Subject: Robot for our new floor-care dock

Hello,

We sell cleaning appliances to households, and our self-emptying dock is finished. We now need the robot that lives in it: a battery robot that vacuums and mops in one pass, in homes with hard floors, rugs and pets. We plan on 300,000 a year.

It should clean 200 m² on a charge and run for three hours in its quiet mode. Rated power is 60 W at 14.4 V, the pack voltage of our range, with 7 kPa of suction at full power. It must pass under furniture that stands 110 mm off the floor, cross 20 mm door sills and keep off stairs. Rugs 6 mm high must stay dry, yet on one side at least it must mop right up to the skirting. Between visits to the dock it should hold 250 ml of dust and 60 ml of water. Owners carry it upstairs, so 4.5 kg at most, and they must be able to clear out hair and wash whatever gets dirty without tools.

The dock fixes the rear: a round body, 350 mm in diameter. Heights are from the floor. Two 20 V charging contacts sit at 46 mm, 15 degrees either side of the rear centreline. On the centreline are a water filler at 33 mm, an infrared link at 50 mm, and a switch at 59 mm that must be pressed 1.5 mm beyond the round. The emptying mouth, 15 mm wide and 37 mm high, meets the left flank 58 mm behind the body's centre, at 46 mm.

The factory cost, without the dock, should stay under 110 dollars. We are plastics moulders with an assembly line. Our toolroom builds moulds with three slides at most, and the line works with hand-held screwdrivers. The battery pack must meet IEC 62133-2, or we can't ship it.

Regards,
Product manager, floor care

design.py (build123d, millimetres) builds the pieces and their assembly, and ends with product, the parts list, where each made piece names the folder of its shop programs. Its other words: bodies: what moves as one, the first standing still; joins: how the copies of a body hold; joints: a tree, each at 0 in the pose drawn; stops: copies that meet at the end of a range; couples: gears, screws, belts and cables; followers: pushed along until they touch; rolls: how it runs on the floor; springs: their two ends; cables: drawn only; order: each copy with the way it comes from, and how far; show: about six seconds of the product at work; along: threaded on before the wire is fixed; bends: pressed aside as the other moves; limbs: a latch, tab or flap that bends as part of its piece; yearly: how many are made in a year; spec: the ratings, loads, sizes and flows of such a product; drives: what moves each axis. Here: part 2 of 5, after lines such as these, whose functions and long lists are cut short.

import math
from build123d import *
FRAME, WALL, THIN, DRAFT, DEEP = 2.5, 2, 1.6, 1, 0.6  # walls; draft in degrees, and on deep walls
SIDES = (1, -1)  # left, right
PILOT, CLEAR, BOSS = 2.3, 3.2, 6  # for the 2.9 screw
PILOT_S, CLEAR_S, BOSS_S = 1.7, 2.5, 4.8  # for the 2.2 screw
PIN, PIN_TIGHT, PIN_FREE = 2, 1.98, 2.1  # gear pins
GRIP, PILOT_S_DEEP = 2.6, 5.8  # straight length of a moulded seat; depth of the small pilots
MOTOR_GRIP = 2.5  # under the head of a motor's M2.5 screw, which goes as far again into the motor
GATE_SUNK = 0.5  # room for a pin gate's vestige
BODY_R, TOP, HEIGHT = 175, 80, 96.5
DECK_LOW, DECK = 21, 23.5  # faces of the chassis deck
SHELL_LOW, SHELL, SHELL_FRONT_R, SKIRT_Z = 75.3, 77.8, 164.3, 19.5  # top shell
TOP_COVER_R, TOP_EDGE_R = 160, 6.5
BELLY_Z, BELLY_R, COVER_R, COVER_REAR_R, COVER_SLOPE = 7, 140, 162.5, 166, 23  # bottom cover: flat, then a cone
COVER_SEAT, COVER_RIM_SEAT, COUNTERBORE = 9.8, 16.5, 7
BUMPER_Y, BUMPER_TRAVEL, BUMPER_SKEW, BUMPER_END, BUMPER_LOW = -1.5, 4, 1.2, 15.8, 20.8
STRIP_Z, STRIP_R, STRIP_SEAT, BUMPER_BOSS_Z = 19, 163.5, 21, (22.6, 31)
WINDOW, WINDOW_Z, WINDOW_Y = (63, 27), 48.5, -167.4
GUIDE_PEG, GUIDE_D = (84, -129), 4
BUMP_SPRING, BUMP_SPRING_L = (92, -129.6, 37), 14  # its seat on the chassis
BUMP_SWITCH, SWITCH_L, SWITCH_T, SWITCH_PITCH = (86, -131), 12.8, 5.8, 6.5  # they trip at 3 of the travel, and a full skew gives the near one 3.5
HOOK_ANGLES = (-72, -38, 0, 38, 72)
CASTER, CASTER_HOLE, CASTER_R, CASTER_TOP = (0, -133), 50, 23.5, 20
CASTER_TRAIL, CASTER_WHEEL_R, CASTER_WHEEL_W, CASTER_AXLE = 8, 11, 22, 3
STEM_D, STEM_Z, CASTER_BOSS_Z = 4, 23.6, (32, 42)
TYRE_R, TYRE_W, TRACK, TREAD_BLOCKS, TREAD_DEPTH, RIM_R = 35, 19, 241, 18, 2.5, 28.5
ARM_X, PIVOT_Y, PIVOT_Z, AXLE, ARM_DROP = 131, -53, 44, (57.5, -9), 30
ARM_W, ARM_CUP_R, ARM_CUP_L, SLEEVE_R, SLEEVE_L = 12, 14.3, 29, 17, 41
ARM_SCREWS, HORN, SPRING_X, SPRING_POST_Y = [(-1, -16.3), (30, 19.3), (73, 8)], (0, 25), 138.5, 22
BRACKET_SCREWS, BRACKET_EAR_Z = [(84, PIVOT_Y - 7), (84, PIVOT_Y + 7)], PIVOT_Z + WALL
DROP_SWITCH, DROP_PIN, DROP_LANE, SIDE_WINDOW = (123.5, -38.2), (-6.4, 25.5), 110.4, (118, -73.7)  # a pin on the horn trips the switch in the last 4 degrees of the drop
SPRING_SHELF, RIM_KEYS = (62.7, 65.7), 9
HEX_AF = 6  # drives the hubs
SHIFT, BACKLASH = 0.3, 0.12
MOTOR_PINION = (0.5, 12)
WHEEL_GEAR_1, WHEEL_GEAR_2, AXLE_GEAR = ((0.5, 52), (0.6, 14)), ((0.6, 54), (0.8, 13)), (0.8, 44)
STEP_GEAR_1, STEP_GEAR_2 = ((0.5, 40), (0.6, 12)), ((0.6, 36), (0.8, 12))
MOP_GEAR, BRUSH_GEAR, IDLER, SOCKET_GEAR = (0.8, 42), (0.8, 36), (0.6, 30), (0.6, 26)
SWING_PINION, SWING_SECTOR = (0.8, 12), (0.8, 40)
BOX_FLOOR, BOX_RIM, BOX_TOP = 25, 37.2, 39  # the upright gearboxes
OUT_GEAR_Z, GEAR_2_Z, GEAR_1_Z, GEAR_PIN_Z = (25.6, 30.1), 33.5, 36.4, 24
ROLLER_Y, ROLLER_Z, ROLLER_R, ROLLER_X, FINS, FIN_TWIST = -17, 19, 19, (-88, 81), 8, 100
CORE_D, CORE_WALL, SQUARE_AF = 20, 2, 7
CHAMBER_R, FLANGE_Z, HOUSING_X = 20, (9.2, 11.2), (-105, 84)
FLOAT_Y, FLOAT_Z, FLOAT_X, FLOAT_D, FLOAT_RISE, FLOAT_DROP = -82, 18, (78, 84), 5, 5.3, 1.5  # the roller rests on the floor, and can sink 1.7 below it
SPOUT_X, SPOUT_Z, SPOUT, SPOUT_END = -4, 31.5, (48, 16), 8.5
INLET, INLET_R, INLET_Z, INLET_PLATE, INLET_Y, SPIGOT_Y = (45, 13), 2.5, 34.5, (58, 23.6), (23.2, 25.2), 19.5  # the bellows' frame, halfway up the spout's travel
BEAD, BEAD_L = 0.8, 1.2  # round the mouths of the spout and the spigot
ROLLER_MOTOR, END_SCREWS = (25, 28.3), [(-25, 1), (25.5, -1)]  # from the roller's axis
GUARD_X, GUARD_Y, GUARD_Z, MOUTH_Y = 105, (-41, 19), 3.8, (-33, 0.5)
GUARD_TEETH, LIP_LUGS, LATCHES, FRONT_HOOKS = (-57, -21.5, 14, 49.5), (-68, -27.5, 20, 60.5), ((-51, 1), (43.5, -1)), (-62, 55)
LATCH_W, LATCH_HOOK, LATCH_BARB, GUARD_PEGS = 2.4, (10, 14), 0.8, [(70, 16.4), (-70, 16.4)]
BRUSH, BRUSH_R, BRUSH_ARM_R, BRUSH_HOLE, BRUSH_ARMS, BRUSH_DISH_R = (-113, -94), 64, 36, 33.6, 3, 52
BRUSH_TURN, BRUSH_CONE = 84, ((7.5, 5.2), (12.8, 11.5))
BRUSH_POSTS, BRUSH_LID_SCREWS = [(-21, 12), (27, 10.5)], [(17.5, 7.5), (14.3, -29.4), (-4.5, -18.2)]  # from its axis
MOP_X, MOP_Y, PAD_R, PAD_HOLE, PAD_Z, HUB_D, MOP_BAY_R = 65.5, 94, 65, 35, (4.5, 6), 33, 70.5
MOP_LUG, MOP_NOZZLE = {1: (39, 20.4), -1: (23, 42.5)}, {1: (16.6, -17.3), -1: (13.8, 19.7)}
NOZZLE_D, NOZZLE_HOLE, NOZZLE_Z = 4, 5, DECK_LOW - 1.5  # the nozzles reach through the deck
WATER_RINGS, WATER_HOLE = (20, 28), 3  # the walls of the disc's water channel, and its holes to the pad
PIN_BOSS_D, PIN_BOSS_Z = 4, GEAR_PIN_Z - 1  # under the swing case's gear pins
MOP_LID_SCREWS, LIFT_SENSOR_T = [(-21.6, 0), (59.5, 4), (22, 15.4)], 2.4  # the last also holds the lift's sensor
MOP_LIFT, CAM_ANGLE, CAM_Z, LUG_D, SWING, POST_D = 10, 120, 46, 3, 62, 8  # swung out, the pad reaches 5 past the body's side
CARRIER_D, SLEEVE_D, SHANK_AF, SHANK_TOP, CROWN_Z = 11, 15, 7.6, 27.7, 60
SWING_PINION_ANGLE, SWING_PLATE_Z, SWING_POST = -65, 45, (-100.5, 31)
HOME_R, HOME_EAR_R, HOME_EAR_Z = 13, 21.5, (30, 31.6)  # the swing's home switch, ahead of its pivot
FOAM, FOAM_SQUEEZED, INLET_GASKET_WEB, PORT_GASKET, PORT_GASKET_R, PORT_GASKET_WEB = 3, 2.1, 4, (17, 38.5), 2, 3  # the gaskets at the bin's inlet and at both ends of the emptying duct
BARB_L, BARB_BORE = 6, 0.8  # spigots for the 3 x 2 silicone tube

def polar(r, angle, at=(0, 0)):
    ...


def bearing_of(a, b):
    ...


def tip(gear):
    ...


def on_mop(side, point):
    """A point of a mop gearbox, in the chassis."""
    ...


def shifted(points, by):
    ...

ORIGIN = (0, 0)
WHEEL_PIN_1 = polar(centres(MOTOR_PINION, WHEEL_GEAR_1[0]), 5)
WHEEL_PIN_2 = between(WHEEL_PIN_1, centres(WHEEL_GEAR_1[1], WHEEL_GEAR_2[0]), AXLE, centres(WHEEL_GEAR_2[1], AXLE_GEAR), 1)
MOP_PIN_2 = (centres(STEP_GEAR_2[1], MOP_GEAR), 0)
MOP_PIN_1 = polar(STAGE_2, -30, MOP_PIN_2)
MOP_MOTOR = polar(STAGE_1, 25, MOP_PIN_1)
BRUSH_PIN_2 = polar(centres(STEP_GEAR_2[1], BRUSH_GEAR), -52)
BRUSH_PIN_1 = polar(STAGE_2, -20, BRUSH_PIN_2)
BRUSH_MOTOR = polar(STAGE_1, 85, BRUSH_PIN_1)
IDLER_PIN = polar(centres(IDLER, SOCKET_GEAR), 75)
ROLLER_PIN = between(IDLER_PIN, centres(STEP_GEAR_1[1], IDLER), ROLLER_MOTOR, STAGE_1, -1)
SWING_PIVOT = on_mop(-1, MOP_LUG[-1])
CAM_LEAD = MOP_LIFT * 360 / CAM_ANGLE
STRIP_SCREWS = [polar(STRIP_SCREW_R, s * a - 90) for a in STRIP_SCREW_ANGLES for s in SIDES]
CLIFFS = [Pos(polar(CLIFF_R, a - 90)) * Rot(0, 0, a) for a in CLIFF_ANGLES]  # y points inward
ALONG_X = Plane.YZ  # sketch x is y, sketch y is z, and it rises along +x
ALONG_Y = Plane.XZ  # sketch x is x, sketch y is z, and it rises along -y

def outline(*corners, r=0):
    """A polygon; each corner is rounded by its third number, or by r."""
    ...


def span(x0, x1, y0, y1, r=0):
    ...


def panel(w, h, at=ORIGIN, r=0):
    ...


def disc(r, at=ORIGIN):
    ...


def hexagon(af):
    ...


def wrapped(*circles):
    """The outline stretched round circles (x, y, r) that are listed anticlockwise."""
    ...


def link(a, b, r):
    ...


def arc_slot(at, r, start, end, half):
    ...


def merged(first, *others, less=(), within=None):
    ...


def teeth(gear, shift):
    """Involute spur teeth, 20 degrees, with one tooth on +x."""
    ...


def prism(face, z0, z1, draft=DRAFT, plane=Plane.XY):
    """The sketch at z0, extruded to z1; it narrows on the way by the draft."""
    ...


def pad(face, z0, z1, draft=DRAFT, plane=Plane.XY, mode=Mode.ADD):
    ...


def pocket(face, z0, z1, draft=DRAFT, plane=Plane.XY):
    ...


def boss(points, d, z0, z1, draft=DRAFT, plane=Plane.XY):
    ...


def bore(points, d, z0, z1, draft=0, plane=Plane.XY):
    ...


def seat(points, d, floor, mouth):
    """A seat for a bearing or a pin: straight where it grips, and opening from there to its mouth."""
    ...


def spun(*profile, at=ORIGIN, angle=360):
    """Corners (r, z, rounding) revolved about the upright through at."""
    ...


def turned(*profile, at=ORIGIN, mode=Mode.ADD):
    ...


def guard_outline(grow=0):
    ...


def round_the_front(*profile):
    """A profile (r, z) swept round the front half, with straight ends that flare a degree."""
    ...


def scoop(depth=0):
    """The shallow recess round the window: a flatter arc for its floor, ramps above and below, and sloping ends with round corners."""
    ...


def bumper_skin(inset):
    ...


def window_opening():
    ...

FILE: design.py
def make_bumper():
    r, inner, low = BODY_R, BODY_R - 3.3, BUMPER_LOW
    with BuildPart() as bumper:
        add(round_the_front((inner, low), (r - 1, low), (r, low + 1.7, 1.5), (r - 0.05, low + 5, 4), (r - 0.8, low + 8, 4), (r - 2.4, TOP, TOP_EDGE_R), (r - 11.5, TOP), (r - 11.5, SHELL + 0.4), (inner - 1.7, SHELL + 0.2, 4)))
        add(prism(span(-200, 200, BUMPER_END - 0.1, 40), low, TOP + 1, -DEEP), mode=Mode.SUBTRACT)
        add(scoop(FRAME) & bumper_skin(1))
        pad(panel(WINDOW[0] + 8, WINDOW[1] + 7, (0, WINDOW_Z), 5.5), -WINDOW_Y + 1.4, -WINDOW_Y - 3, DRAFT, ALONG_Y)
        add(scoop(), mode=Mode.SUBTRACT)
        pocket(panel(WINDOW[0] + 4.8, WINDOW[1] + 4, (0, WINDOW_Z), 4.2), -WINDOW_Y - THIN, -WINDOW_Y - 4, -DRAFT, ALONG_Y)  # the window's seat
        add(window_opening(), mode=Mode.SUBTRACT)
        pad([link(p, polar(inner - 0.7, bearing_of(ORIGIN, p)), BOSS_S / 2) for p in STRIP_SCREWS], BUMPER_BOSS_Z[1], BUMPER_BOSS_Z[0])
        bore(STRIP_SCREWS, PILOT_S, BUMPER_BOSS_Z[0], BUMPER_BOSS_Z[1] - 1.4)
        hook = spun((r - 14.5, SHELL_LOW - 1.9), (inner - 1, SHELL_LOW - 2.3), (inner - 1, SHELL_LOW - 0.2), (r - 14.5, SHELL_LOW - 0.3))
        add([hook & prism(Rot(0, 0, a) * outline((-5, -150), (5, -150), (8, -175), (-8, -175)), 70, TOP, 0) for a in HOOK_ANGLES if abs(a) < 20])
        add([hook & prism(panel(8 if abs(a) < 60 else 30, 200, (polar(r - 7, a - 90)[0] + math.copysign(10, a) * (abs(a) > 60), -130)), 70, TOP, 0) for a in HOOK_ANGLES if abs(a) > 20])
        for side in SIDES:
            x, y, z = BUMP_SPRING
            seat = BUMP_SPRING_L - y + BUMPER_Y
            add(prism(disc(3.6, (side * x, z)), seat, seat + 8, -DRAFT, ALONG_Y) & bumper_skin(1))
            boss([(side * x, z)], 4.4, seat, seat - 6, 3, ALONG_Y)
            face = -BUMP_SWITCH[1] + BUMPER_Y + 9.95  # presses the switch's lever
            add(prism(panel(2, 4, (side * BUMP_SWITCH[0] - 4.5, SHELL_LOW - SWITCH_T / 2)), face, face + 14, -DRAFT, ALONG_Y) & bumper_skin(1))
    return bumper.part


def make_bumper_strip():
    r, (x, y) = BODY_R, GUIDE_PEG
    with BuildPart() as strip:
        add(round_the_front((STRIP_R, STRIP_Z), (r - 2.7, STRIP_Z), (r - 1, STRIP_Z + 1.1), (r - 1, BUMPER_LOW), (STRIP_R, BUMPER_LOW)))
        pad([span(s * (x - 6), s * (x + 6), y - 15, y + 7, 3) for s in SIDES], STRIP_Z, BUMPER_LOW, 0)  # guide tongues
        pocket([link((s * x, y - BUMPER_Y - 0.2), (s * x, y - BUMPER_Y - BUMPER_TRAVEL + 0.2), GUIDE_D / 2 + 0.2) for s in SIDES], STRIP_Z, BUMPER_LOW, 0)
        pocket([place * panel(33, 16, (0, -2.5), 3) for place in CLIFFS], STRIP_Z, BUMPER_LOW, 0)  # it clears the sensors, the caster and the side brush
        pocket([disc(23, BRUSH), disc(34, CASTER)], STRIP_Z, BUMPER_LOW, 0)
        add(Part([prism(disc(3.7, p), BUMPER_LOW - 1, BUMPER_BOSS_Z[0]) for p in STRIP_SCREWS]) & spun((0, STRIP_Z), (r - 3.45, STRIP_Z), (r - 3.8, 30), (0, 30)))
        bore(STRIP_SCREWS, 4.5, STRIP_Z, STRIP_SEAT)
        bore(STRIP_SCREWS, CLEAR_S, STRIP_SEAT, BUMPER_BOSS_Z[0])
    return strip.part


def make_front_window():
    with BuildPart() as window:
        pad(panel(WINDOW[0] + 4.4, WINDOW[1] + 3.6, r=4), -1.2, 0)
        pad(panel(WINDOW[0] - 0.2, WINDOW[1] - 0.2, r=2.9), 0, THIN)
        pocket(panel(WINDOW[0] - 3.4, WINDOW[1] - 3.4, r=1.5), -1.2, 0, 10)
    return window.part


def coil(outer, wire, length):
    with BuildPart() as spring:
        boss([ORIGIN], outer, 0, length, 0)
        bore([ORIGIN], outer - 2 * wire, 0, length)
    return spring.part


BUMP_COIL, WHEEL_COIL = (6, 0.45), (6.4, 0.9)  # outer diameter and wire
SPRING_PIN = 4  # the horn's pin and the post, where the spring's loops lie on them
WHEEL_SPRING_L = SPRING_POST_Y - PIVOT_Y - SPRING_PIN


def make_bumper_spring():
    return coil(*BUMP_COIL, BUMP_SPRING_L)


def make_wheel_spring():
    return coil(*WHEEL_COIL, WHEEL_SPRING_L)


# ---------------------------------------------------------------- gears
# Every gear case is closed, and its teeth and pins are packed with a PAO and PTFE grease for plastics.


def step_gear(gears, wheel_w, pinion_w):
    with BuildPart() as gear:
        pad(teeth(gears[0], -SHIFT), 0, wheel_w, 0)
        pad(teeth(gears[1], SHIFT), wheel_w, wheel_w + pinion_w, 0)
        bore([ORIGIN], PIN_FREE, 0, wheel_w + pinion_w)
        turned((2.7, 0), (tip(gears[0]) - 2.8, 0), (tip(gears[0]) - 3, wheel_w - 1.6), (2.9, wheel_w - 1.6), mode=Mode.SUBTRACT)
    return gear.part


def make_wheel_gear_1():
    return step_gear(WHEEL_GEAR_1, 3, 6.2)


def make_wheel_gear_2():
    return step_gear(WHEEL_GEAR_2, 3.5, 5.7)


def make_step_gear_1():
    return step_gear(STEP_GEAR_1, 2.5, 3.6)


def make_step_gear_2():
    return step_gear(STEP_GEAR_2, 3, 5.2)


def pinion(shaft):
    with BuildPart() as gear:
        pad(teeth(MOTOR_PINION, SHIFT), 0, 5, 0)
        bore([ORIGIN], shaft - 0.04, 0, 5)
    return gear.part


def make_motor_pinion():
    return pinion(2)


def make_roller_pinion():
    return pinion(2.3)


def gear_web(gear, hub_r, top, depth):
    """Thins a wide gear to a web."""
    root = tip(gear) - 2.55 * gear[0] - 1.6
    turned((hub_r, top), (hub_r + 0.1, top - depth), (root - 0.1, top - depth), (root, top), mode=Mode.SUBTRACT)


def motor_face(at, toward, face, back, heads, apart=17, pilot=6.5, screw=2.7):
    """Holes for a motor's boss and its two screws, which stand square to the first gear, on pads that reach to their heads."""
    if heads != back:
        boss(motor_screws(at, toward, apart), 5, back, heads, 0)
    bore([at], pilot, face, back)
    bore(motor_screws(at, toward, apart), screw, face, heads)


def motor_screws(at, toward, apart=17):
    return [polar(apart / 2, bearing_of(at, toward) + s * 90, at) for s in SIDES]


def tray(circles, ears, z0, floor, rim):
    """A gear case: walls round circles (x, y, r), and bosses for the lid's screws."""
    nearest = lambda p: min(circles, key=lambda c: math.dist(p, c[:2]) - c[2])[:2]
    pad([disc(c[2], c[:2]) for c in circles] + [link(p, nearest(p), BOSS_S / 2 + 0.2) for p in ears], z0, rim)
    pocket([disc(c[2] - THIN - 0.2, c[:2]) for c in circles], rim, floor)
    lid_pilots(ears, z0, rim)


def lid_pilots(ears, z0, rim):
    """Pilots from the rim; tall bosses are cored from behind."""
    bore(ears, PILOT_S + 0.1, rim, rim - PILOT_S_DEEP, DRAFT)
    if rim - z0 > 10:
        bore(ears, 2.2, z0, rim - PILOT_S_DEEP - 1.4, DRAFT)


def tray_lid(circles, ears, z0, z1, *more):
    pad(merged(*[disc(c[2] - 0.2, c[:2]) for c in circles], *[disc(BOSS_S / 2 + 0.2, p) for p in ears], *more), z0, z1, 0)
    bore(ears, CLEAR_S, z0, z1)


def round_gear(at, gear):
    return (*at, tip(gear) + 2.4)


# ---------------------------------------------------------------- wheel module


def arm_circles():
    return [(*ORIGIN, ARM_CUP_R), round_gear(WHEEL_PIN_2, WHEEL_GEAR_2[0]), round_gear(AXLE, AXLE_GEAR), round_gear(WHEEL_PIN_1, WHEEL_GEAR_1[0])]


def arm_outline(inset=0):
    pivot, second, axle, first = [(x, y, r - inset) for x, y, r in arm_circles()]
    return wrapped(pivot, axle, second, first)


def arm_plan():
    return merged(arm_outline(), *[disc(BOSS_S / 2 + 0.2, p) for p in ARM_SCREWS])


def make_wheel_arm(side=1):
    pins = [WHEEL_PIN_1, WHEEL_PIN_2]
    with BuildPart() as arm:
        pad(arm_plan(), 0, ARM_W, DEEP)
        pad(wrapped((0, 10, 5), (*HORN, 3.1), (*DROP_PIN, 1.9)), 0, WALL + 1, 0)  # the horn takes the spring and meets the lower stop
        boss([HORN], 4.2, WALL, ARM_W)
        boss([DROP_PIN], 3, 0, -4.5)
        pocket(arm_outline(THIN + 0.2), ARM_W, WALL, DEEP)
        boss([ORIGIN], 2 * ARM_CUP_R, 0, -ARM_CUP_L, 0.5)  # the motor's cup is the pivot's journal
        bore([ORIGIN], 24.7, 0, -ARM_CUP_L, -0.5)
        motor_face(ORIGIN, WHEEL_PIN_1, 0, WALL, MOTOR_GRIP)
        boss([AXLE], 20.4, 0, -7)
        seat([AXLE], 15.96, -2, -7)  # 688 bearing
        bore([AXLE], 13, -2, WALL, DRAFT)
        boss(pins, 4.4, WALL, WALL + 0.3, 0)
        boss([WHEEL_PIN_2], 4.2, 0, -1.2)  # stops this pin; the bracket stops the other
        bore(pins, PIN_TIGHT, 0, WALL + 1)
        lid_pilots(ARM_SCREWS, 0, ARM_W)
        if side < 0:
            mirror(about=Plane.YZ, mode=Mode.REPLACE)
    return arm.part


def make_arm_cover(side=1):
    with BuildPart() as cover:
        keeper = wrapped((0, 10, 5), (*HORN, 3.1))  # keeps the spring's hook on the horn's pin
        pad(merged(arm_outline(0.1), keeper, *[disc(BOSS_S / 2 + 0.1, p) for p in ARM_SCREWS]), ARM_W, ARM_W + 1.8, 0)
        boss([WHEEL_PIN_1, WHEEL_PIN_2], 4.6, ARM_W + 1, ARM_W + 3)
        boss([AXLE], 10, ARM_W + 1, ARM_W + 3)
        boss([ORIGIN], 4.4, ARM_W + 1, 147.3 - ARM_X)  # runs on the well's wall
        bore([WHEEL_PIN_2], PIN + 0.04, ARM_W, ARM_W + 2.1)
        slot = [polar(s * 0.2, bearing_of(WHEEL_PIN_1, WHEEL_PIN_2), WHEEL_PIN_1) for s in SIDES]  # takes up the scatter of the pins' distance
        pocket(link(*slot, PIN / 2 + 0.02), ARM_W, ARM_W + 2.1, 0)
        bore([AXLE], 6.15, ARM_W, ARM_W + 3)
        bore(ARM_SCREWS, CLEAR_S, ARM_W, ARM_W + 2)
        if side < 0:
            mirror(about=Plane.YZ, mode=Mode.REPLACE)
    return cover.part


def make_wheel_arm_right():
    return make_wheel_arm(-1)


def make_arm_cover_right():
    return make_arm_cover(-1)


def bracket_bore():
    return prism(disc(ARM_CUP_R + 0.15), 0, 2.4 - SLEEVE_L, 0.5, ALONG_X)


def cable_slot():
    """It passes the motor's plug, and the leads swing in it as the arm drops."""
    return prism(panel(16, 7, (0, 7.5), 1.5), 3 - SLEEVE_L, -SLEEVE_L - 0.4, 0, ALONG_X)


def make_wheel_bracket():
    """Its x runs outboard along the pivot, from the motor's face."""
    ears = [(x - ARM_X, y - PIVOT_Y) for x, y in BRACKET_SCREWS]
    with BuildPart() as bracket:
        boss([ORIGIN], 2 * SLEEVE_R, -0.3, -SLEEVE_L, 0, ALONG_X)
        pad(span(ears[0][0] - 4.5, 1 - SLEEVE_L, -15, 15, 1), 0, WALL, 0)
        for z0, z1 in ((WALL, 8), (0, -8)):  # gussets, in line with the sleeve's wall
            pad([span(ears[0][0] - 3, 1 - SLEEVE_L, s * 12.8, s * 14.8) for s in SIDES], z0, z1)
        pocket(outline((-SLEEVE_L - 1, WALL), (-SLEEVE_L, WALL), (0.3 - SLEEVE_L, 18), (-SLEEVE_L - 1, 18)), -18, 18, 0, ALONG_Y)  # draft on the closed end
        pocket(outline((-SLEEVE_L - 1, 0), (-SLEEVE_L - 1, -18), (0.3 - SLEEVE_L, -18), (-SLEEVE_L, 0)), -18, 18, 0, ALONG_Y)
        add([bracket_bore(), cable_slot()], mode=Mode.SUBTRACT)
        bore(ears, CLEAR, 0, WALL)
    return bracket.part


WHEEL_Z = TRACK / 2 - ARM_X  # the wheel's middle in the arm's frame


def make_axle_gear():
    with BuildPart() as gear:
        pad(teeth(AXLE_GEAR, -SHIFT), 2.5, 7.3, 0)
        turned((0, -7), (3.95, -7), (4.02, -2 - GRIP), (4.02, -2), (5, -2), (5.1, 2.5), (4.2, 7.3), (4.1, ARM_W - 0.2), (3, ARM_W - 0.2), (3, ARM_W + 2.7), (2.7, ARM_W + 3), (0, ARM_W + 3))
        gear_web(AXLE_GEAR, 4.3, 7.3, 2.6)
        pad(hexagon(HEX_AF), -7, -14.8, DEEP)
        bore([ORIGIN], PILOT, -14.8, -5.5)
        bore([ORIGIN], 3.6, ARM_W + 3, -4, DEEP)
    return gear.part


def rim_keys():
    """Two staggered rows of ribs on the rim key the tyre."""
    rib = span(RIM_R - 1, RIM_R + 1.2, -1, 1)
    return [prism(Rot(0, 0, 360 / RIM_KEYS * (k + row / 4)) * rib, 0, row * (TYRE_W / 2 - 2)) for row in SIDES for k in range(RIM_KEYS)]


def make_wheel_hub():
    half = TYRE_W / 2
    with BuildPart() as hub:
        turned((0, -half + 0.5), (RIM_R - 0.15, -half + 0.5), (RIM_R, 0), (RIM_R - 0.15, half - 0.5), (RIM_R - 1.9, half - 0.5), (RIM_R - 2.3, -half + 2.5, 1), (5.9, -half + 2.5, 1), (5.2, -7 - WHEEL_Z), (0, -7 - WHEEL_Z))
        with PolarLocations(0, 9):
            pad(span(5, RIM_R - 1.5, -0.7, 0.7), -half + 2, 0)  # ribs
        add(rim_keys())
        pocket(hexagon(HEX_AF + 0.1), -7 - WHEEL_Z, -15 - WHEEL_Z, DEEP)
        bore([ORIGIN], COUNTERBORE - 0.6, -half, -16.6 - WHEEL_Z, DRAFT)
        bore([ORIGIN], CLEAR, -half, 0)
    return hub.part


def make_tyre():
    half, pitch = TYRE_W / 2, 360 / TREAD_BLOCKS
    with BuildPart() as tyre:
        turned((RIM_R - 0.15, -half + 0.5), (RIM_R - 0.15, -half), (TYRE_R - 0.2, -half, 0.8), (TYRE_R, 0), (TYRE_R - 0.2, half, 0.8), (RIM_R - 0.15, half), (RIM_R - 0.15, half - 0.5), (RIM_R, 0))
        groove = outline((TYRE_R - TREAD_DEPTH, -2.2), (TYRE_R + 1, -3.1), (TYRE_R + 1, 3.1), (TYRE_R - TREAD_DEPTH, 2.2))
        for row in SIDES:  # two rows of blocks, staggered
            pocket([Rot(0, 0, pitch * (k + row / 4)) * groove for k in range(TREAD_BLOCKS)], row * half, 0)
        add(rim_keys(), mode=Mode.SUBTRACT)
    return tyre.part


# ---------------------------------------------------------------- caster, about its swivel


def make_caster_dome():
    r, pocket_w = CASTER_R, CASTER_WHEEL_W / 2 + 0.5
    bowl = lambda g, top=CASTER_TOP: spun((0, 3.4 + g), (r - 0.5 - g, 3.9 + g, 14.5 - g), (r - g, top), (0, top))
    room = lambda g: outline((-pocket_w - g, -4 - g, 3 + g), (pocket_w + g, -4 - g, 3 + g), (pocket_w + g, 20 + g, 6.5 + g), (-pocket_w - g, 20 + g, 6.5 + g))
    with BuildPart() as dome:
        add(bowl(0) - bowl(THIN))
        add(prism(merged(room(THIN), span(-pocket_w - THIN, pocket_w + THIN, 10, 30)), 3, STEM_Z + THIN) & bowl(0.5, 30))
        add(prism(panel(2 * pocket_w + 9.6, 6.4, (0, CASTER_TRAIL), 1), 3, CASTER_WHEEL_R + 3.2) & bowl(0.5))
        boss([ORIGIN], 8, STEM_Z, CASTER_BOSS_Z[0] - 0.1)
        pocket(room(0), 3, STEM_Z)
        bore([ORIGIN], STEM_D - 0.04, STEM_Z, CASTER_BOSS_Z[0])
        bore([(CASTER_TRAIL, CASTER_WHEEL_R)], CASTER_AXLE + 0.02, -pocket_w - 3.3, pocket_w + 3.3, 0, ALONG_X)
        pocket(panel(2 * pocket_w + 6.6, CASTER_AXLE - 0.45, (0, CASTER_TRAIL)), CASTER_WHEEL_R, 3, -4)  # the axle snaps past this throat
    return dome.part


def make_caster_wheel():
    half, r = CASTER_WHEEL_W / 2, CASTER_WHEEL_R
    with BuildPart() as wheel:
        with BuildSketch(Plane.XZ):
            with BuildLine():
                ThreePointArc((r - 2.6, -half + 1), (r, 0), (r - 2.6, half - 1))
                Polyline((r - 2.6, half - 1), (r - 4.2, half - 1), (r - 4.4, 1.2), (3.6, 1.2), (3.3, half), (CASTER_AXLE / 2 + 0.2, half), (CASTER_AXLE / 2 + 0.08, 0), (CASTER_AXLE / 2 + 0.2, -half),
                         (3.3, -half), (3.6, -1.2), (r - 4.4, -1.2), (r - 4.2, -half + 1), (r - 2.6, -half + 1))
            make_face()
        revolve()
    return wheel.part


STEM_HEAD, STEM_L, STEM_GROOVE = (7, 1.3), 20.6, (3.2, CASTER_BOSS_Z[1] + 0.1 - STEM_Z, 0.65)


def make_caster_stem():
    (head, high), (groove, at, wide), r = STEM_HEAD, STEM_GROOVE, STEM_D / 2
    with BuildPart() as stem:
        turned((0, -high), (head / 2, -high, 0.3), (head / 2, 0), (r, 0), (r, at), (groove / 2, at), (groove / 2, at + wide), (r, at + wide), (r, STEM_L - 0.4), (r - 0.4, STEM_L), (0, STEM_L))
    return stem.part


# ---------------------------------------------------------------- roller unit


def chamber(grow):
    """Section of the roller's tunnel, in y and z."""
    r, low = CHAMBER_R + grow, FLANGE_Z[0]
    with BuildSketch() as section:
        with BuildLine():
            a, b = polar(r, DRAFT, (ROLLER_Y, ROLLER_Z)), polar(r, 180 - DRAFT, (ROLLER_Y, ROLLER_Z))
            ThreePointArc(a, (ROLLER_Y, ROLLER_Z + r), b)
            Polyline(b, (b[0] - 0.2, low), (a[0] + 0.2, low), a)
        make_face()
    return section.face()


def spout_bore():
    return prism(panel(SPOUT[0] - 3.4, SPOUT[1] - 3.4, (SPOUT_X, SPOUT_Z), 2.4), -SPOUT_END - 1, -ROLLER_Y, DRAFT, ALONG_Y)


def bead(mouth, z, way):
    """The bellows' collar goes on over its slope and hooks behind it. The mouth faces +y (1) or -y (-1)."""
    crest, slope = panel(SPOUT[0] + 2 * BEAD, SPOUT[1] + 2 * BEAD, (SPOUT_X, z), 4 + BEAD), way * BEAD - mouth
    return prism(crest, way * BEAD_L - mouth, slope, 0, ALONG_Y).fuse(prism(crest, slope, -mouth, 35, ALONG_Y))


CAP_X, CAP_W = (ROLLER_X[0] - 10.5, ROLLER_X[0] - 4.5), 14  # the idle end's bearing cap


def make_roller_housing():
    (x0, x1), (low, high), screws = HOUSING_X, FLANGE_Z, shifted(END_SCREWS, (ROLLER_Y, ROLLER_Z))
    with BuildPart() as housing:
        pad(merged(guard_outline(0.4), within=span(x0, x1, ROLLER_Y, 30)), low, high, 0)
        pad([span(x - 9, x + 9, GUARD_Y[0] - 4, ROLLER_Y, 2) for x in FRONT_HOOKS], low, high, 0)  # lifted off the floor, the unit hangs on the bottom cover by these
        add(prism(chamber(1.8), x0, x1, 0, ALONG_X) & prism(span(x0, x1 + 5, -60, 30), low, 45))
        pad(panel(*SPOUT, (SPOUT_X, SPOUT_Z), 4), -SPOUT_END, -ROLLER_Y, -DRAFT, ALONG_Y)
        add(bead(SPOUT_END, SPOUT_Z, 1) & prism(span(x0, x1, ROLLER_Y, 30), SPOUT_Z, 45, 0))  # on the upper half, where the bellows pulls as the roller rises
        for side in SIDES:  # trailing arms with trunnions
            pad(span(side * (FLOAT_X[0] + 1), side * (FLOAT_X[1] - 1), FLOAT_Y - 3, ROLLER_Y - CHAMBER_R - 1), FLOAT_Z, 13.4)
            pad(span(side * (FLOAT_X[0] + 1.1), side * (FLOAT_X[1] - 1.1), GUARD_Y[0] - 1, ROLLER_Y - CHAMBER_R - 1), 13.5, low)
            boss([(FLOAT_Y, FLOAT_Z)], FLOAT_D, side * (FLOAT_X[0] - 4.6), side * (FLOAT_X[1] - 1), 0, ALONG_X)
            boss([(FLOAT_Y, FLOAT_Z)], FLOAT_D + 0.7, side * FLOAT_X[0], side * (FLOAT_X[0] + 2), 0, ALONG_X)
        for y, z in screws:
            inner = ROLLER_Y + math.copysign(CHAMBER_R + 1, y - ROLLER_Y)
            pad(link((y, z), (inner, z), BOSS / 2), x1 - 10, x1, 0, ALONG_X)
        add(prism(chamber(0), x0, x1, 0, ALONG_X) & prism(span(x0 + 1.8, x1 + 5, -60, 30), low, 45), mode=Mode.SUBTRACT)
        add(prism(span(CAP_X[0] + 1.7, CAP_X[1] - 1.7, -60, 30), 42, FLANGE_Z[0] + 2, DEEP) & prism(chamber(0.5), x0, x1, 0, ALONG_X))  # bulkhead
        pocket(span(CAP_X[0], CAP_X[1], ROLLER_Y - CAP_W / 2 - 0.3, ROLLER_Y + CAP_W / 2 + 0.3), low, ROLLER_Z + CAP_W / 2, DEEP)
        add(spout_bore(), mode=Mode.SUBTRACT)
        pocket(outline((5.2, high), (GUARD_Y[1] + 3, high - 0.3), (GUARD_Y[1] + 3, high + 1), (5.2, high + 1)), SPOUT_X - 27, SPOUT_X + 27, 0, ALONG_X)  # draft under the spout
        pocket(span(x1 - 10, x1, screws[1][0] - 3.55, screws[1][0] + 3), low, high, 0)  # a window under the rear boss
        bore(screws, PILOT, x1, x1 - 8.6, 0, ALONG_X)
        pocket([span(x - 4.3, x + 4.3, GUARD_Y[0] - 0.1, GUARD_Y[0] + 2.1) for x in FRONT_HOOKS], low, high, 0)
        pocket([span(x + s * (LATCH_HOOK[0] - 0.4), x + s * (LATCH_HOOK[1] + 0.4), GUARD_Y[1] - LATCH_W - 0.1, GUARD_Y[1] + 1) for x, s in LATCHES], low, high, 0)
        bore(GUARD_PEGS, 3.2, low, high)
    return housing.part


ROLLER_BOX_RIM, SOCKET_BEARING_Z, ROLLER_LID_SCREWS = 9.3, 0.9, [(-9.8, 9.6), (13.6, 2.4), (9.6, 31.4)]


def roller_circles():
    return [(0, 0, tip(SOCKET_GEAR) + 2.7), round_gear(IDLER_PIN, IDLER), round_gear(ROLLER_PIN, STEP_GEAR_1[0]), (*ROLLER_MOTOR, 12.8)]


def make_roller_gear_case():
    """Origin on the roller's axis in the housing's end; z runs outboard."""
    with BuildPart() as case:
        pad(merged(chamber(1.8).moved(Pos(-ROLLER_Y, -ROLLER_Z)), *[disc(3.9, p) for p in END_SCREWS], *[disc(c[2] + 0.1, c[:2]) for c in roller_circles()]), 0, 1.8, 0)
        tray(roller_circles(), ROLLER_LID_SCREWS, 0, 1.8, ROLLER_BOX_RIM)
        boss([ROLLER_PIN], 4, 1.8, 2.2, 0)
        boss([IDLER_PIN], 3.8, 1.8, 5)
        boss([ORIGIN], 21.4, 1.8, SOCKET_BEARING_Z + 4)
        seat([ORIGIN], 17.94, SOCKET_BEARING_Z, SOCKET_BEARING_Z + 4)  # 6701 bearing, whose seals keep the dirt out and the grease in
        bore([ORIGIN], 16, 0, SOCKET_BEARING_Z)
        bore([ROLLER_PIN], PIN_TIGHT, 0, 5)
        boss([IDLER_PIN], 3.8, 0, -1)
        bore([IDLER_PIN], PIN_TIGHT, 0.3, 5)
        motor_face(ROLLER_MOTOR, ROLLER_PIN, 0, 1.8, MOTOR_GRIP, 16, 10.1)
        bore(END_SCREWS, CLEAR, 0, 1.8)
    return case.part


def make_roller_gear_lid():
    z = ROLLER_BOX_RIM
    with BuildPart() as lid:
        tray_lid(roller_circles(), ROLLER_LID_SCREWS, z, z + 2)
        boss([ROLLER_PIN, IDLER_PIN], 4.4, z, z - 0.7, 0)
        bore([ROLLER_PIN, IDLER_PIN], PIN + 0.04, z - 1, z + 1.1)
        bore([ORIGIN], 5.15, z, z + 2)
    return lid.part


def make_idler():
    with BuildPart() as gear:
        pad(teeth(IDLER, -SHIFT), 0, 3.3, 0)
        bore([ORIGIN], PIN_FREE, 0, 3.3)
    return gear.part


def make_socket_gear():
    z = ROLLER_BOX_RIM
    with BuildPart() as gear:
        pad(teeth(SOCKET_GEAR, SHIFT), 5.1, 8.6, 0)
        turned((0, 0), (5.7, 0), (6.02, 0.5), (6.02, SOCKET_BEARING_Z + 4), (6.6, SOCKET_BEARING_Z + 4), (6.6, 5.1), (3.6, 8.6), (3.6, z - 0.15), (2.5, z - 0.15), (2.5, z + 1.7), (2.2, z + 2), (0, z + 2))
        pocket(panel(SQUARE_AF + 0.3, SQUARE_AF + 0.3, r=1), 0, 6)
        bore([ORIGIN], 2.2, z + 2, 7.5, DRAFT)
    return gear.part


ROLLER_L = ROLLER_X[1] - ROLLER_X[0]


def make_roller_core():
    return coil(CORE_D, CORE_WALL, ROLLER_L)


def make_roller_fins():
    with BuildPart() as fins:
        section = merged(disc(CORE_D / 2 + 1.5), *[Rot(0, 0, 360 * k / FINS) * outline((10.6, -1.2), polar(ROLLER_R, 11), polar(ROLLER_R, 14), (10.6, 1.2)) for k in range(FINS)])
        add(Solid.extrude_linear_with_rotation(section, (0, 0, 0), (0, 0, ROLLER_L), FIN_TWIST))
        bore([ORIGIN], CORE_D, 0, ROLLER_L)
    return fins.part


def roller_plug():
    r = CORE_D / 2 - CORE_WALL
    turned((r - 1.8, -7.8), (r - 0.4, -7.8), (r - 0.14, -7), (r - 0.03, 0), (11.4, 0), (11.35, 1.8), (0, 1.8), (0, -0.2), (r - 2, -0.2))


def make_drive_plug():
    with BuildPart() as plug:
        roller_plug()
        pad(panel(SQUARE_AF, SQUARE_AF, r=1.2), 1.8, 7)
        pocket(panel(3.6, 3.6, r=0.5), -0.2, 5.4)
    return plug.part

def make_idle_plug():
    with BuildPart() as plug:
        roller_plug()
        boss([ORIGIN], 6.4, 0, -5)
        boss([ORIGIN], 6.4, 0, 4.3)
        for end in (4.3, -5):
            bore([ORIGIN], 2.91, 0, end, -0.5)
    return plug.part


def make_bearing_cap():
    w = CAP_X[1] - CAP_X[0]
    with BuildPart() as cap:
        pad(panel(CAP_W, CAP_W, r=1.5), 0, w, 0.5)
        pad(panel(CAP_W + 4, CAP_W, r=1.5), 0, 1.4, 0)  # bears on the bulkhead
        pocket([panel(2.4, 2.4, polar(6, 45 + 90 * k), 0.6) for k in range(4)], w, 1.6)
        bore([ORIGIN], 5.96, 0, w)
    return cap.part


def guard_section(lift=0):
    front, rear = GUARD_Y
    return outline((front - 9, BELLY_Z + 0.9 + lift), (-8, GUARD_Z + lift), (9, GUARD_Z + lift), (rear + 9, BELLY_Z + 2.9 + lift), (rear + 9, 40), (front - 9, 40))


def make_guard():
    (front, rear), (x0, x1), seat = GUARD_Y, ROLLER_X, FLANGE_Z[0]
    catch = FLANGE_Z[1] + 0.05
    with BuildPart() as guard:
        pad(guard_outline(), GUARD_Z, seat, DRAFT)
        add(prism(span(1.6 - GUARD_X, GUARD_X - 1.6, front + 8, rear - 5.2, 1), seat, GUARD_Z) & prism(guard_section(WALL), -120, 120, 0, ALONG_X), mode=Mode.SUBTRACT)
        add(prism(guard_section(), -120, 120, 0, ALONG_X), mode=Mode.INTERSECT)
        pocket(span(x0 - 0.5, x1 + 0.5, *MOUTH_Y, 0.8), GUARD_Z - 1, seat, 0)
        tooth = outline((MOUTH_Y[0] - 3, 6.8), (MOUTH_Y[0] + 4, 1.9), (MOUTH_Y[0] + 5.4, 1.9), (MOUTH_Y[0] + 5.4, 2.8), (MOUTH_Y[0], 7.6))
        for x in GUARD_TEETH:  # these keep cords out
            add(prism(tooth, x - 3.7, x + 3.7, 0, ALONG_X) & prism(span(x - 3.7, x + 3.7, front, MOUTH_Y[0] + 5.4, 1.5), 0, seat, 0))
        seams = [prism(span(x - 0.3, x + 0.3, MOUTH_Y[1] + 1, rear + 1), GUARD_Z - 1, seat, 0) for x in (x0 + 0.4, x1 - 0.4)]  # between the end plates and the rear bar
        add([seam - prism(guard_section(0.4), -120, 120, 0, ALONG_X) for seam in seams], mode=Mode.SUBTRACT)
        pocket([panel(7.6, 3.6, (x, 5.5), 1) for x in LIP_LUGS], GUARD_Z - 1, seat, 0)
        pocket(outline((MOUTH_Y[0], 8), (MOUTH_Y[0] + 1, seat + 1), (MOUTH_Y[0] - 1.8, seat + 1)), x0 - 0.3, x1 + 0.3, 0, ALONG_X)  # clears the fins
        y, (near, far) = rear - LATCH_W, LATCH_HOOK
        for x, s in LATCHES:  # a spring arm behind each finger hole carries a ribbed pad and a hook; pushed aft, it lets go
            cut = [(-7, rear - 10, 0.6), (far + 1, rear - 10), (far + 1, rear + 1), (far, rear + 1), (far, y), (near, y), (near, y - 1.1), (far, y - 1.1), (far, rear - 9), (7, rear - 9), (7, y, 0.6), (-7, y, 0.6)]
            pocket(outline(*[(x + s * c[0], *c[1:]) for c in cut[::s]]), GUARD_Z - 1, seat, 0)
            ribs = [prism(span(x + s * 8.3, x + s * 12.7, rear - 8 + 2.2 * k, rear - 7 + 2.2 * k), GUARD_Z - 1, seat, 0) for k in range(2)]
            add([rib - prism(guard_section(0.6), -120, 120, 0, ALONG_X) for rib in ribs], mode=Mode.SUBTRACT)
            hook = outline((y + 1.3, seat - 1), (y + 1.2, catch + 2.6), (y + 0.5, catch + 2.6), (y - LATCH_BARB, catch + 0.5), (y - LATCH_BARB, catch), (y, catch), (y, seat - 1))
            pad(hook, x + s * near, x + s * far, 0, ALONG_X)
        boss(GUARD_PEGS, 3, seat, catch + 1, 4)  # these keep the hooks from sliding off
        for x in FRONT_HOOKS:
            pad(outline((front + 1.3, seat - 1), (front + 1.2, catch + 2.6), (front + 0.5, catch + 2.6), (front - 0.6, catch + 0.5), (front - 0.6, catch), (front + 0.1, catch), (front + 0.1, seat - 1)), x - 4, x + 4, 0, ALONG_X)
        pad(span(CAP_X[0] + 1.8, CAP_X[1] - 1.8, ROLLER_Y - 6, ROLLER_Y + 6), GUARD_Z + WALL, ROLLER_Z - CAP_W / 2 - 0.1)  # traps the bearing cap
        pad(span(CAP_X[0] - 2.2, CAP_X[0] - 0.2, ROLLER_Y - 6, ROLLER_Y + 6), GUARD_Z + WALL, ROLLER_Z - 3)
    return guard.part


def make_guard_lip():
    (x0, x1), y, top = ROLLER_X, MOUTH_Y[1], GUARD_Z + WALL
    with BuildPart() as lip:
        pad(outline((y - 5.6, 1), (y - 4.4, 0.8), (y, GUARD_Z), (y, top), (8.6, top), (8.6, top + 1.3), (y - 1.3, top + 1.3), (y - 1.5, GUARD_Z + 0.5)), x0, x1, 0, ALONG_X)
        pad(outline((4.6, top + 1), (5.7, top + 1), (8.3, FLANGE_Z[0] + 0.3), (7.4, FLANGE_Z[0] + 0.3)), x0, x1, 0, ALONG_X)  # a fin seals on the housing's flange
        pad([panel(7.6, 3.6, (x, 5.5), 1) for x in LIP_LUGS], top, GUARD_Z, 0)
        pad([panel(8.6, 4.4, (x, 5.5), 1.2) for x in LIP_LUGS], GUARD_Z, GUARD_Z - 1.2, 15)  # lugs, pulled through the guard
    return lip.part


FOLD_Y, FOLD_DEPTH, COLLAR_L, COLLAR_STRETCH = (SPOUT_END + SPIGOT_Y) / 2, 4.5, 3.5, 0.6


def make_bellows():
    """One short, deep fold between two collars. Each is stretched over a rigid spigot and hooks behind its bead, suction tightens it, and the fold cannot close the bore."""
    w, h = SPOUT
    section = lambda g, y, z: panel(w + 2 * g, h + 2 * g, (SPOUT_X, z), 4 + g).moved(ALONG_Y.offset(-y).location).outer_wire()
    collar, fold = 1.3, 1.1  # walls square to the axis, in 40 Shore
    lip, groove = -COLLAR_STRETCH, BEAD - COLLAR_STRETCH
    end = [(lip, COLLAR_L, collar), (lip, BEAD_L + 1.3, collar), (lip, BEAD_L + 0.2, collar + BEAD), (groove, BEAD_L + 0.05, collar), (groove, 0, collar), (0, -0.5, fold)]
    rows = [*[(g, SPOUT_END - on, SPOUT_Z, wall) for g, on, wall in end], (FOLD_DEPTH, FOLD_Y, (SPOUT_Z + INLET_Z) / 2, fold), *[(g, SPIGOT_Y + on, INLET_Z, wall) for g, on, wall in end[::-1]]]
    with BuildPart() as bellows:
        add(Solid.make_loft([section(g + wall, y, z) for g, y, z, wall in rows], True))
        add(Solid.make_loft([section(g, y, z) for g, y, z, _ in rows], True), mode=Mode.SUBTRACT)
    return bellows.part


def frame_lugs():
    """The lugs that grip the tunnel's rear wall, in turn behind and ahead of it: (edge x, side, face y, way, height)."""
    front, rear = INLET_Y
    return [(SPOUT_X + s * INLET_PLATE[0] / 2, s, y, way, INLET_Z + z) for s in SIDES for y, way, z in ((rear + 0.3, 1, -7), (front - 0.5, -1, 0), (rear + 0.3, 1, 7))]


def make_bellows_frame():
    """It slides up into the tunnel's wall; it carries the bellows ahead, and behind the gasket for the bin."""
    (w, h), (front, rear), middle = INLET_PLATE, INLET_Y, (SPOUT_X, INLET_Z)
    with BuildPart() as frame:
        pad(span(SPOUT_X - w / 2, SPOUT_X + w / 2, DECK_LOW - 0.1, INLET_Z + h / 2, 1), -rear, -front, 0, ALONG_Y)
        pad(panel(*SPOUT, middle, 4), -front, -SPIGOT_Y, DRAFT, ALONG_Y)
        add(bead(SPIGOT_Y, INLET_Z, -1))
        pocket(panel(*INLET, middle, INLET_R), -rear, -SPIGOT_Y, DRAFT, ALONG_Y)
        for x, s, y, way, z in frame_lugs():
            pad([span(x - s * 1.6, x, y - way, y + way * 1.4), span(x - s, x + s * 3.4, y, y + way * 1.4)], z - 2, z + 2, 0)
    return frame.part


def foam_frame(hole, r, web, thick):
    with BuildPart() as gasket:
        pad(panel(hole[0] + 2 * web, hole[1] + 2 * web, r=r + web), 0, thick, 0)
        pocket(panel(*hole, r=r), 0, thick, 0)
    return gasket.part


def make_inlet_gasket():
    return foam_frame(INLET, INLET_R, INLET_GASKET_WEB, FOAM)


# ---------------------------------------------------------------- side brush, about its axis


def brush_circles():
    return [round_gear(ORIGIN, BRUSH_GEAR), round_gear(BRUSH_PIN_2, STEP_GEAR_2[0]), round_gear(BRUSH_PIN_1, STEP_GEAR_1[0]), (*BRUSH_MOTOR, 13.2), (*polar(14, bearing_of(ORIGIN, BRUSH_MOTOR)), 7)]


def gear_seats(first, second, blind=False):
    """In an upright case: the pedestals and pin holes of the two step gears. The holes are blind where no deck lies under the pins."""
    boss([first], 5, BOX_FLOOR, GEAR_1_Z - 6.2)
    boss([second], 5, BOX_FLOOR, GEAR_2_Z - 8.3, 0)
    if blind:
        boss([first, second], PIN_BOSS_D, GEAR_PIN_Z, PIN_BOSS_Z)
        seat([first], PIN_TIGHT, GEAR_PIN_Z, GEAR_1_Z - 6.2)
        bore([second], PIN_TIGHT, GEAR_PIN_Z, BOX_RIM)
    else:
        seat([first], PIN_TIGHT, GEAR_1_Z - 6.2, DECK)
        bore([second], PIN_TIGHT, DECK, BOX_RIM)


def gear_keepers(first, second, motor):
    """In its lid: bosses over the step gears, and the motor's holes."""
    boss([first], 4.4, BOX_RIM, GEAR_1_Z + 0.15, 0)
    boss([second], 4.4, BOX_RIM, GEAR_2_Z + 0.15)
    bore([first, second], PIN + 0.04, GEAR_2_Z, BOX_TOP - 0.9)
    motor_face(motor, first, BOX_TOP, BOX_RIM, BOX_TOP - MOTOR_GRIP)


def make_brush_case():
    r = BRUSH_HOLE / 2 - 0.4
    with BuildPart() as case:
        tray(brush_circles(), BRUSH_LID_SCREWS, DECK, BOX_FLOOR, BOX_RIM)
        turned((r - 1.7, DECK), (r - 1.4, 12), (r - 0.2, 12), (r, DECK))  # a skirt round the hub keeps hair out
        boss([ORIGIN], 12, BOX_FLOOR + 0.4, 15.3)
        bore([ORIGIN], 7.95, 15, BOX_RIM, -DEEP)
        gear_seats(BRUSH_PIN_1, BRUSH_PIN_2)
    return case.part


def make_brush_lid():
    with BuildPart() as lid:
        tray_lid(brush_circles(), BRUSH_LID_SCREWS, BOX_RIM, BOX_TOP, link(ORIGIN, BRUSH_POSTS[0], 4), link(BRUSH_MOTOR, BRUSH_POSTS[1], 4))
        gear_keepers(BRUSH_PIN_1, BRUSH_PIN_2, BRUSH_MOTOR)
        boss([ORIGIN], 9.4, BOX_RIM, 33.2)
        bore([ORIGIN], 6.15, 33, BOX_TOP)
        bore(BRUSH_POSTS, CLEAR, BOX_RIM, BOX_TOP)
    return lid.part


def make_brush_gear():
    low, high = OUT_GEAR_Z
    with BuildPart() as gear:
        pad(teeth(BRUSH_GEAR, -SHIFT), low, high, 0)
        turned((0, 15), (3.6, 15), (3.89, 15.4), (4, low), (4, high), (4, 33), (3, 33), (3, 37.7), (2.7, 38), (0, 38))
        gear_web(BRUSH_GEAR, 4, high, 2.4)
        pad(hexagon(HEX_AF), 15, 9.2, DEEP)
        boss([ORIGIN], 4.4, 10, 6.8, DEEP)  # a neck above the screw's head, for the brush's lip
        bore([ORIGIN], PILOT, 9, 17.6)
        bore([ORIGIN], 3.1, 6.8, 9.2)
        bore([ORIGIN], 3.6, 38, 19, DEEP)
    return gear.part


def make_brush_hub():
    with BuildPart() as hub:
        turned((4, 5.2), *BRUSH_CONE, (10.8, 11.5), (6.8, 6.9), (5.3, 6.9), (5.1, 15), (CLEAR / 2, 15), (CLEAR / 2, 8.4), (4, 8.4))
        pocket(hexagon(HEX_AF + 0.1), 15, 8, DEEP)
        bore([polar(9.4, BRUSH_TURN + 60 * k) for k in range(6)], 2.2, 11.5, 5.2, DRAFT)  # the rubber of the arms is riveted through these
    return hub.part


TUFT = Pos(BRUSH_ARM_R - 5, 0, 5.6) * Rot(0, 8.3, 0)  # where a tuft starts in its arm; the arms lie as the floor presses them and do not hang free


def make_tuft():
    """A flat bundle of nylon bristles along x."""
    with BuildPart() as tuft:
        long = BRUSH_R - BRUSH_ARM_R + 5
        pad(outline((0, -1), (5.5, -1), (long, -2.6), (long, 2.6), (5.5, 1), (0, 1)), -0.6, 0.6, 0)
    return tuft.part


def make_brush_arms():
    with BuildPart() as arms:
        turned((6, 5.2), (14, 8), (22, 6.4, 20), (BRUSH_ARM_R, 3.3), (BRUSH_ARM_R, 6.7), (22, 9.7, 22), (14, 11.5), (11, 11.5))
        pad(merged(*[Rot(0, 0, 360 * k / BRUSH_ARMS) * span(0, 50, -2, 2) for k in range(BRUSH_ARMS)]), 0, 15, 0, mode=Mode.INTERSECT)
        turned((3.6, 4), (8.2, 4, 3), (14.3, 11.2), (14.3, 11.5), (3.6, 11.5))
        turned((0, 5.2), (7.5, 5.2), (7.5, 7.2), (7.9, 11.5), (0, 11.5), mode=Mode.SUBTRACT)  # a ring stays inside the hub's cone
        turned((3.2, 4), (4, 4), (4, 8.4), (2.9, 8.4), (2.35, 7.7), (2.35, 7.2), (3.1, 6.45))  # this lip snaps over the screw's head
        add(Rot(0, 0, -BRUSH_TURN) * make_brush_hub(), mode=Mode.SUBTRACT)
        add([Rot(0, 0, 360 * k / BRUSH_ARMS) * TUFT * make_tuft() for k in range(BRUSH_ARMS)], mode=Mode.SUBTRACT)
    return arms.part


# ---------------------------------------------------------------- mop drive, about its spindle

MOP_KEY = polar(9.5, bearing_of(MOP_LUG[-1], MOP_NOZZLE[-1]), MOP_LUG[-1])  # the swing sector's peg
MOP_BEARING_Z, FELT_Z = (21.2, CROWN_Z + 2), (19, 21)


def mop_circles():
    return [round_gear(ORIGIN, MOP_GEAR), round_gear(MOP_PIN_2, STEP_GEAR_2[0]), round_gear(MOP_PIN_1, STEP_GEAR_1[0]), (*MOP_MOTOR, 13.2)]


def barb(at, z, plane=Plane.XY):
    """A barbed spigot from z outward; the tube is stretched over it."""
    add(spun((0, z - 0.5), (1.42, z - 0.5), (1.38, z + 2.7), (1.6, z + 3.1), (1.3, z + BARB_L), (0, z + BARB_L), at=at).moved(plane.location))
    bore([at], BARB_BORE, z - 2, z + BARB_L, -DEEP, plane)


def make_mop_case(side=1):
    """The left one is screwed down by its lug; the right one swings on a longer arm."""
    low, lug, nozzle = DECK + 0.3, MOP_LUG[side], MOP_NOZZLE[side]
    with BuildPart() as case:
        if side > 0:
            pad([link(lug, (27, 7), 1.5), link(lug, (46, 8), 1.1), link(nozzle, (12, -12.5), 1.2)], low, BOX_RIM)
        else:
            roots = [polar(31, bearing_of(lug, nozzle), lug), (31, 4)]
            pad(outline(lug, *roots), low, BOX_FLOOR + 0.4, 0)
            pad([link(lug, root, 1.3) for root in roots], low, BOX_RIM)
            boss([MOP_KEY], 6.4, low, BOX_TOP)
        boss([lug], 13, low, BOX_TOP)
        boss([lug], 12, low, DECK, 0)
        boss([nozzle], 5.2, low, BOX_TOP, DEEP)  # the water nozzle
        boss([nozzle], NOZZLE_D, low, NOZZLE_Z)  # its tip drips clear of the deck
        barb(nozzle, BOX_TOP)
        tray(mop_circles(), MOP_LID_SCREWS, low, BOX_FLOOR, BOX_RIM)
        boss([ORIGIN], 24, low, FELT_Z[0] - 1)
        seat([ORIGIN], 20.96, MOP_BEARING_Z[0], BOX_FLOOR)  # 6702 bearing
        bore([ORIGIN], 18.6, FELT_Z[0], BOX_FLOOR, -DRAFT)
        bore([ORIGIN], CARRIER_D + 1, FELT_Z[0] - 1, BOX_FLOOR)
        gear_seats(MOP_PIN_1, MOP_PIN_2, blind=side < 0)
        bore([lug], POST_D - 0.25, BOX_TOP, DECK, -DEEP)
        if side < 0:
            bore([MOP_KEY], 3.1, BOX_TOP, BOX_FLOOR + 0.4, DEEP)
        bore([nozzle], 1.8, BOX_TOP - 1.5, NOZZLE_Z, -DEEP)
    return case.part


def make_swing_case():
    return make_mop_case(-1)


def make_mop_lid():
    z = MOP_BEARING_Z[1]
    with BuildPart() as lid:
        tray_lid(mop_circles(), MOP_LID_SCREWS, BOX_RIM, BOX_TOP)
        turned((0, BOX_TOP), (11.6, BOX_TOP), (11.2, z + 0.5), (10, z + 1.5), (9.9, z + 7), (0, z + 7))
        turned((0, BOX_RIM), (9.8, BOX_RIM), (9.4, z - 0.2), (8.03, z + 0.5), (7.98, z + 5 - GRIP), (7.98, z + 5), (6.6, z + 5), (6.5, z + 5.5), (0, z + 5.5), mode=Mode.SUBTRACT)  # seat of the 688 bearing
        gear_keepers(MOP_PIN_1, MOP_PIN_2, MOP_MOTOR)
    return lid.part


def above_ramps(lift, margin):
    """All above the cam's two helical ramps."""
    sweep_angle, z = CAM_ANGLE + 2 * margin, CAM_Z + lift - margin * CAM_LEAD / 360
    rails = [Edge.make_helix(CAM_LEAD, CAM_LEAD * sweep_angle / 360, r, (0, 0, z)) for r in (4.5, 9.5)]
    ramp = Solid.extrude(Face.make_surface_from_curves(*rails), (0, 0, 30))
    return [ramp.rotate(Axis.Z, a - margin) for a in (0, 180)]


def make_lift_gear(side=1):
    (low, high), r, z = OUT_GEAR_Z, SLEEVE_D / 2, MOP_BEARING_Z[0]
    with BuildPart() as gear:
        pad(teeth(MOP_GEAR, -SHIFT), low, high, 0)
        turned((0, z + GATE_SUNK), (r - 0.3, z + GATE_SUNK), (r + 0.02, z + GATE_SUNK + 0.4), (r + 0.02, z + 4), (8.3, z + 4), (8.3, low), (r + 0.1, high), (r - 0.1, CROWN_Z - 6), (r - 0.1, CROWN_Z - 0.3), (r - 0.4, CROWN_Z), (0, CROWN_Z))
        gear_web(MOP_GEAR, r + 0.1, high, 2.4)
        bore([ORIGIN], CARRIER_D + 0.2, 36, z, -DEEP)
        bore([ORIGIN], CARRIER_D + 0.2, 36, CROWN_Z, -DEEP)
        add(above_ramps(-2.05, 16), mode=Mode.SUBTRACT)
        for end, way in ((-16, 1), (CAM_ANGLE + 16, -1)):  # draft on the ramps' end walls
            foot = CAM_Z - 2.05 + end * CAM_LEAD / 360 + 0.3
            flank = prism(outline((0, foot), (way, foot + 1), (way, CROWN_Z + 1), (-way * (CROWN_Z + 1 - foot) / 50, CROWN_Z + 1)), 5, 9, 0, ALONG_X)
            add([flank.rotate(Axis.Z, end + a) for a in (0, 180)], mode=Mode.SUBTRACT)
        if side < 0:
            mirror(about=Plane.XZ, mode=Mode.REPLACE)
    return gear.part


def make_lift_cap(side=1):
    r, z = SLEEVE_D / 2, CROWN_Z
    with BuildPart() as cap:
        turned((5.95, CAM_Z), (r - 0.25, CAM_Z), (r - 0.12, z - 3.5), (r - 0.12, z), (5.8, z))
        add(Part(above_ramps(2.05, 15.5)), mode=Mode.INTERSECT)  # two teeth roof the ramps over
        turned((r - 0.12, z - 3.5), (9, z - 3.5), (8.9, z + 1.6), (5, z + 1.6), (5, z + 2), (4.02, z + 2), (4.02, z + 6.6), (3.7, z + 7), (0, z + 7), (0, z + 5.4), (2.2, z + 5.4), (2.3, z), (r - 0.12, z))
        if side < 0:
            mirror(about=Plane.XZ, mode=Mode.REPLACE)
    return cap.part


def make_lift_gear_right():
    return make_lift_gear(-1)


def make_lift_cap_right():
    return make_lift_cap(-1)


MAGNET, MAGNET_Z = (8, 3), SHANK_TOP + 2.41  # it lies on a lip, level with the keeper screw's head


def carrier_rooms():
    """The socket for the mop's shank, and above the lip the magnet's seat."""
    r, z = MAGNET[0] / 2, MAGNET_Z
    socket = prism(hexagon(SHANK_AF + 0.15), 5, SHANK_TOP, 0.5).fuse(prism(disc(2.9), SHANK_TOP, z + 0.5, 0))
    return socket, spun((0, z), (r - 0.04, z), (r - 0.04, z + GRIP), (r + 0.06, z + GRIP + 1), (r + 0.22, CAM_Z + 6), (0, CAM_Z + 6))


def make_mop_carrier():
    r = CARRIER_D / 2
    with BuildPart() as carrier:
        turned((0, 8.6), (r - 0.3, 8.6), (r, 8.9), (r, CAM_Z + 2.2), (r - 0.3, CAM_Z + 2.5), (0, CAM_Z + 2.5))
        boss([(0, CAM_Z)], LUG_D, -7.2, 7.2, 0, ALONG_X)
        add(list(carrier_rooms()), mode=Mode.SUBTRACT)
    return carrier.part


def make_mop_disc():
    z, r, hub = PAD_Z[1], PAD_R - 2, HUB_D / 2
    with BuildPart() as plate:
        turned((0, 4), (hub - 0.1, 4, 0.8), (hub, z), (r, z), (r - 0.1, z + 3.2), (r - 1.6, z + 3.2), (r - 1.7, z + WALL), (hub - WALL, z + WALL), (hub - WALL - 0.1, z), (0, z))
        for ring in WATER_RINGS:  # the water channel
            turned((ring - 0.7, z + 1), (ring + 0.7, z + 1), (ring + 0.6, z + 4), (ring - 0.6, z + 4))
        with PolarLocations(0, 6):
            pad(span(WATER_RINGS[1], r - 1, -0.55, 0.55), z + 1, z + 3.2)
        bore([polar(WATER_RINGS[1] - 0.8 - WATER_HOLE / 2, 30 + 60 * k) for k in range(6)], WATER_HOLE, z, z + WALL)  # at the foot of the outer wall, where the spin drives the water
        pad(hexagon(SHANK_AF), z, SHANK_TOP, 0.5)
        bore([ORIGIN], PILOT, SHANK_TOP, SHANK_TOP - 8)
        bore([ORIGIN], 3.4, 4, SHANK_TOP - 9.5, DEEP)
    return plate.part


def ring(outer, inner, z0, z1):
    with BuildPart() as part:
        boss([ORIGIN], outer, z0, z1, 0)
        bore([ORIGIN], inner, z0, z1)
    return part.part


BACKING, DRAG_RING = (2 * PAD_R - 2, PAD_HOLE, PAD_Z[1] - PAD_Z[0]), (15.6, CARRIER_D - 0.8, FELT_Z[1] - FELT_Z[0])  # outside, inside, thickness


def make_pad_backing():
    return ring(*BACKING[:2], 0, BACKING[2])


def make_drag_ring():
    """Hard felt: its drag holds the carrier back while the reversed cam lifts it. A garter spring keeps it pressed as it wears."""
    return ring(*DRAG_RING[:2], 0, DRAG_RING[2])


def make_pad_pile():
    """Chenille: rings of tufts on a knitted ground, and a fringe that splays out."""
    # it is drawn as high as the floor presses it, and stands 2 higher when free
    ground, tufts = PAD_Z[0] - 1, []
    for row in range(10):
        r = PAD_HOLE / 2 + 2.1 + 4.5 * row
        count = round(2 * math.pi * r / 4.5)
        tufts += [Solid.make_cone(1.1, 1.95, ground - (k * 7 + row * 3) % 4 * 0.3, Plane(origin=(*polar(r + 0.25 * (-1) ** k, 360 * k / count + 17 * row), (k * 7 + row * 3) % 4 * 0.3))) for k in range(count)]
    for k in range(80):
        a, reach = 4.5 * k, 3.6 + k * 3 % 5 * 0.2
        tufts.append(Solid.make_cone(1.1, 0.9, reach, Plane(origin=(*polar(PAD_R - 2.2, a), ground - 0.1), z_dir=(*polar(0.8, a + 14 * (k % 3 - 1)), -0.55))))
    with BuildPart() as pile:
        add(ring(2 * PAD_R - 2, PAD_HOLE, ground, PAD_Z[0]).solid().fuse(*tufts))
    return pile.part


def make_swing_sector():
    """About the swing's pivot, as it lies in the robot."""
    key = shifted([on_mop(-1, MOP_KEY)], [-v for v in SWING_PIVOT])[0]
    with BuildPart() as sector:
        pad(merged(teeth(SWING_SECTOR, -SHIFT), within=outline(ORIGIN, polar(25, -139.5), polar(25, -94.5), polar(25, -49.5))), BOX_TOP, BOX_TOP + 3.5, 0)
        pad(arc_slot(ORIGIN, HOME_R, -96, -84, 0.8), BOX_TOP, HOME_EAR_Z[1])  # the flag for the home switch
        pad(link(ORIGIN, key, 2.6), BOX_TOP, BOX_TOP + 2.4, 0)
        boss([ORIGIN], 12.4, BOX_TOP, SWING_PLATE_Z - 0.2)
        boss([key], 3.12, BOX_TOP, BOX_TOP - 2.4, 0)
        boss([key], 3.12, BOX_TOP - 2.4, BOX_TOP - 3, 25)
        bore([ORIGIN], POST_D - 0.25, BOX_TOP, SWING_PLATE_Z, DEEP)
    return sector.part


def d_shaft(d, flat):
    return merged(disc(d / 2), within=span(-d, d, -d, flat - d / 2))
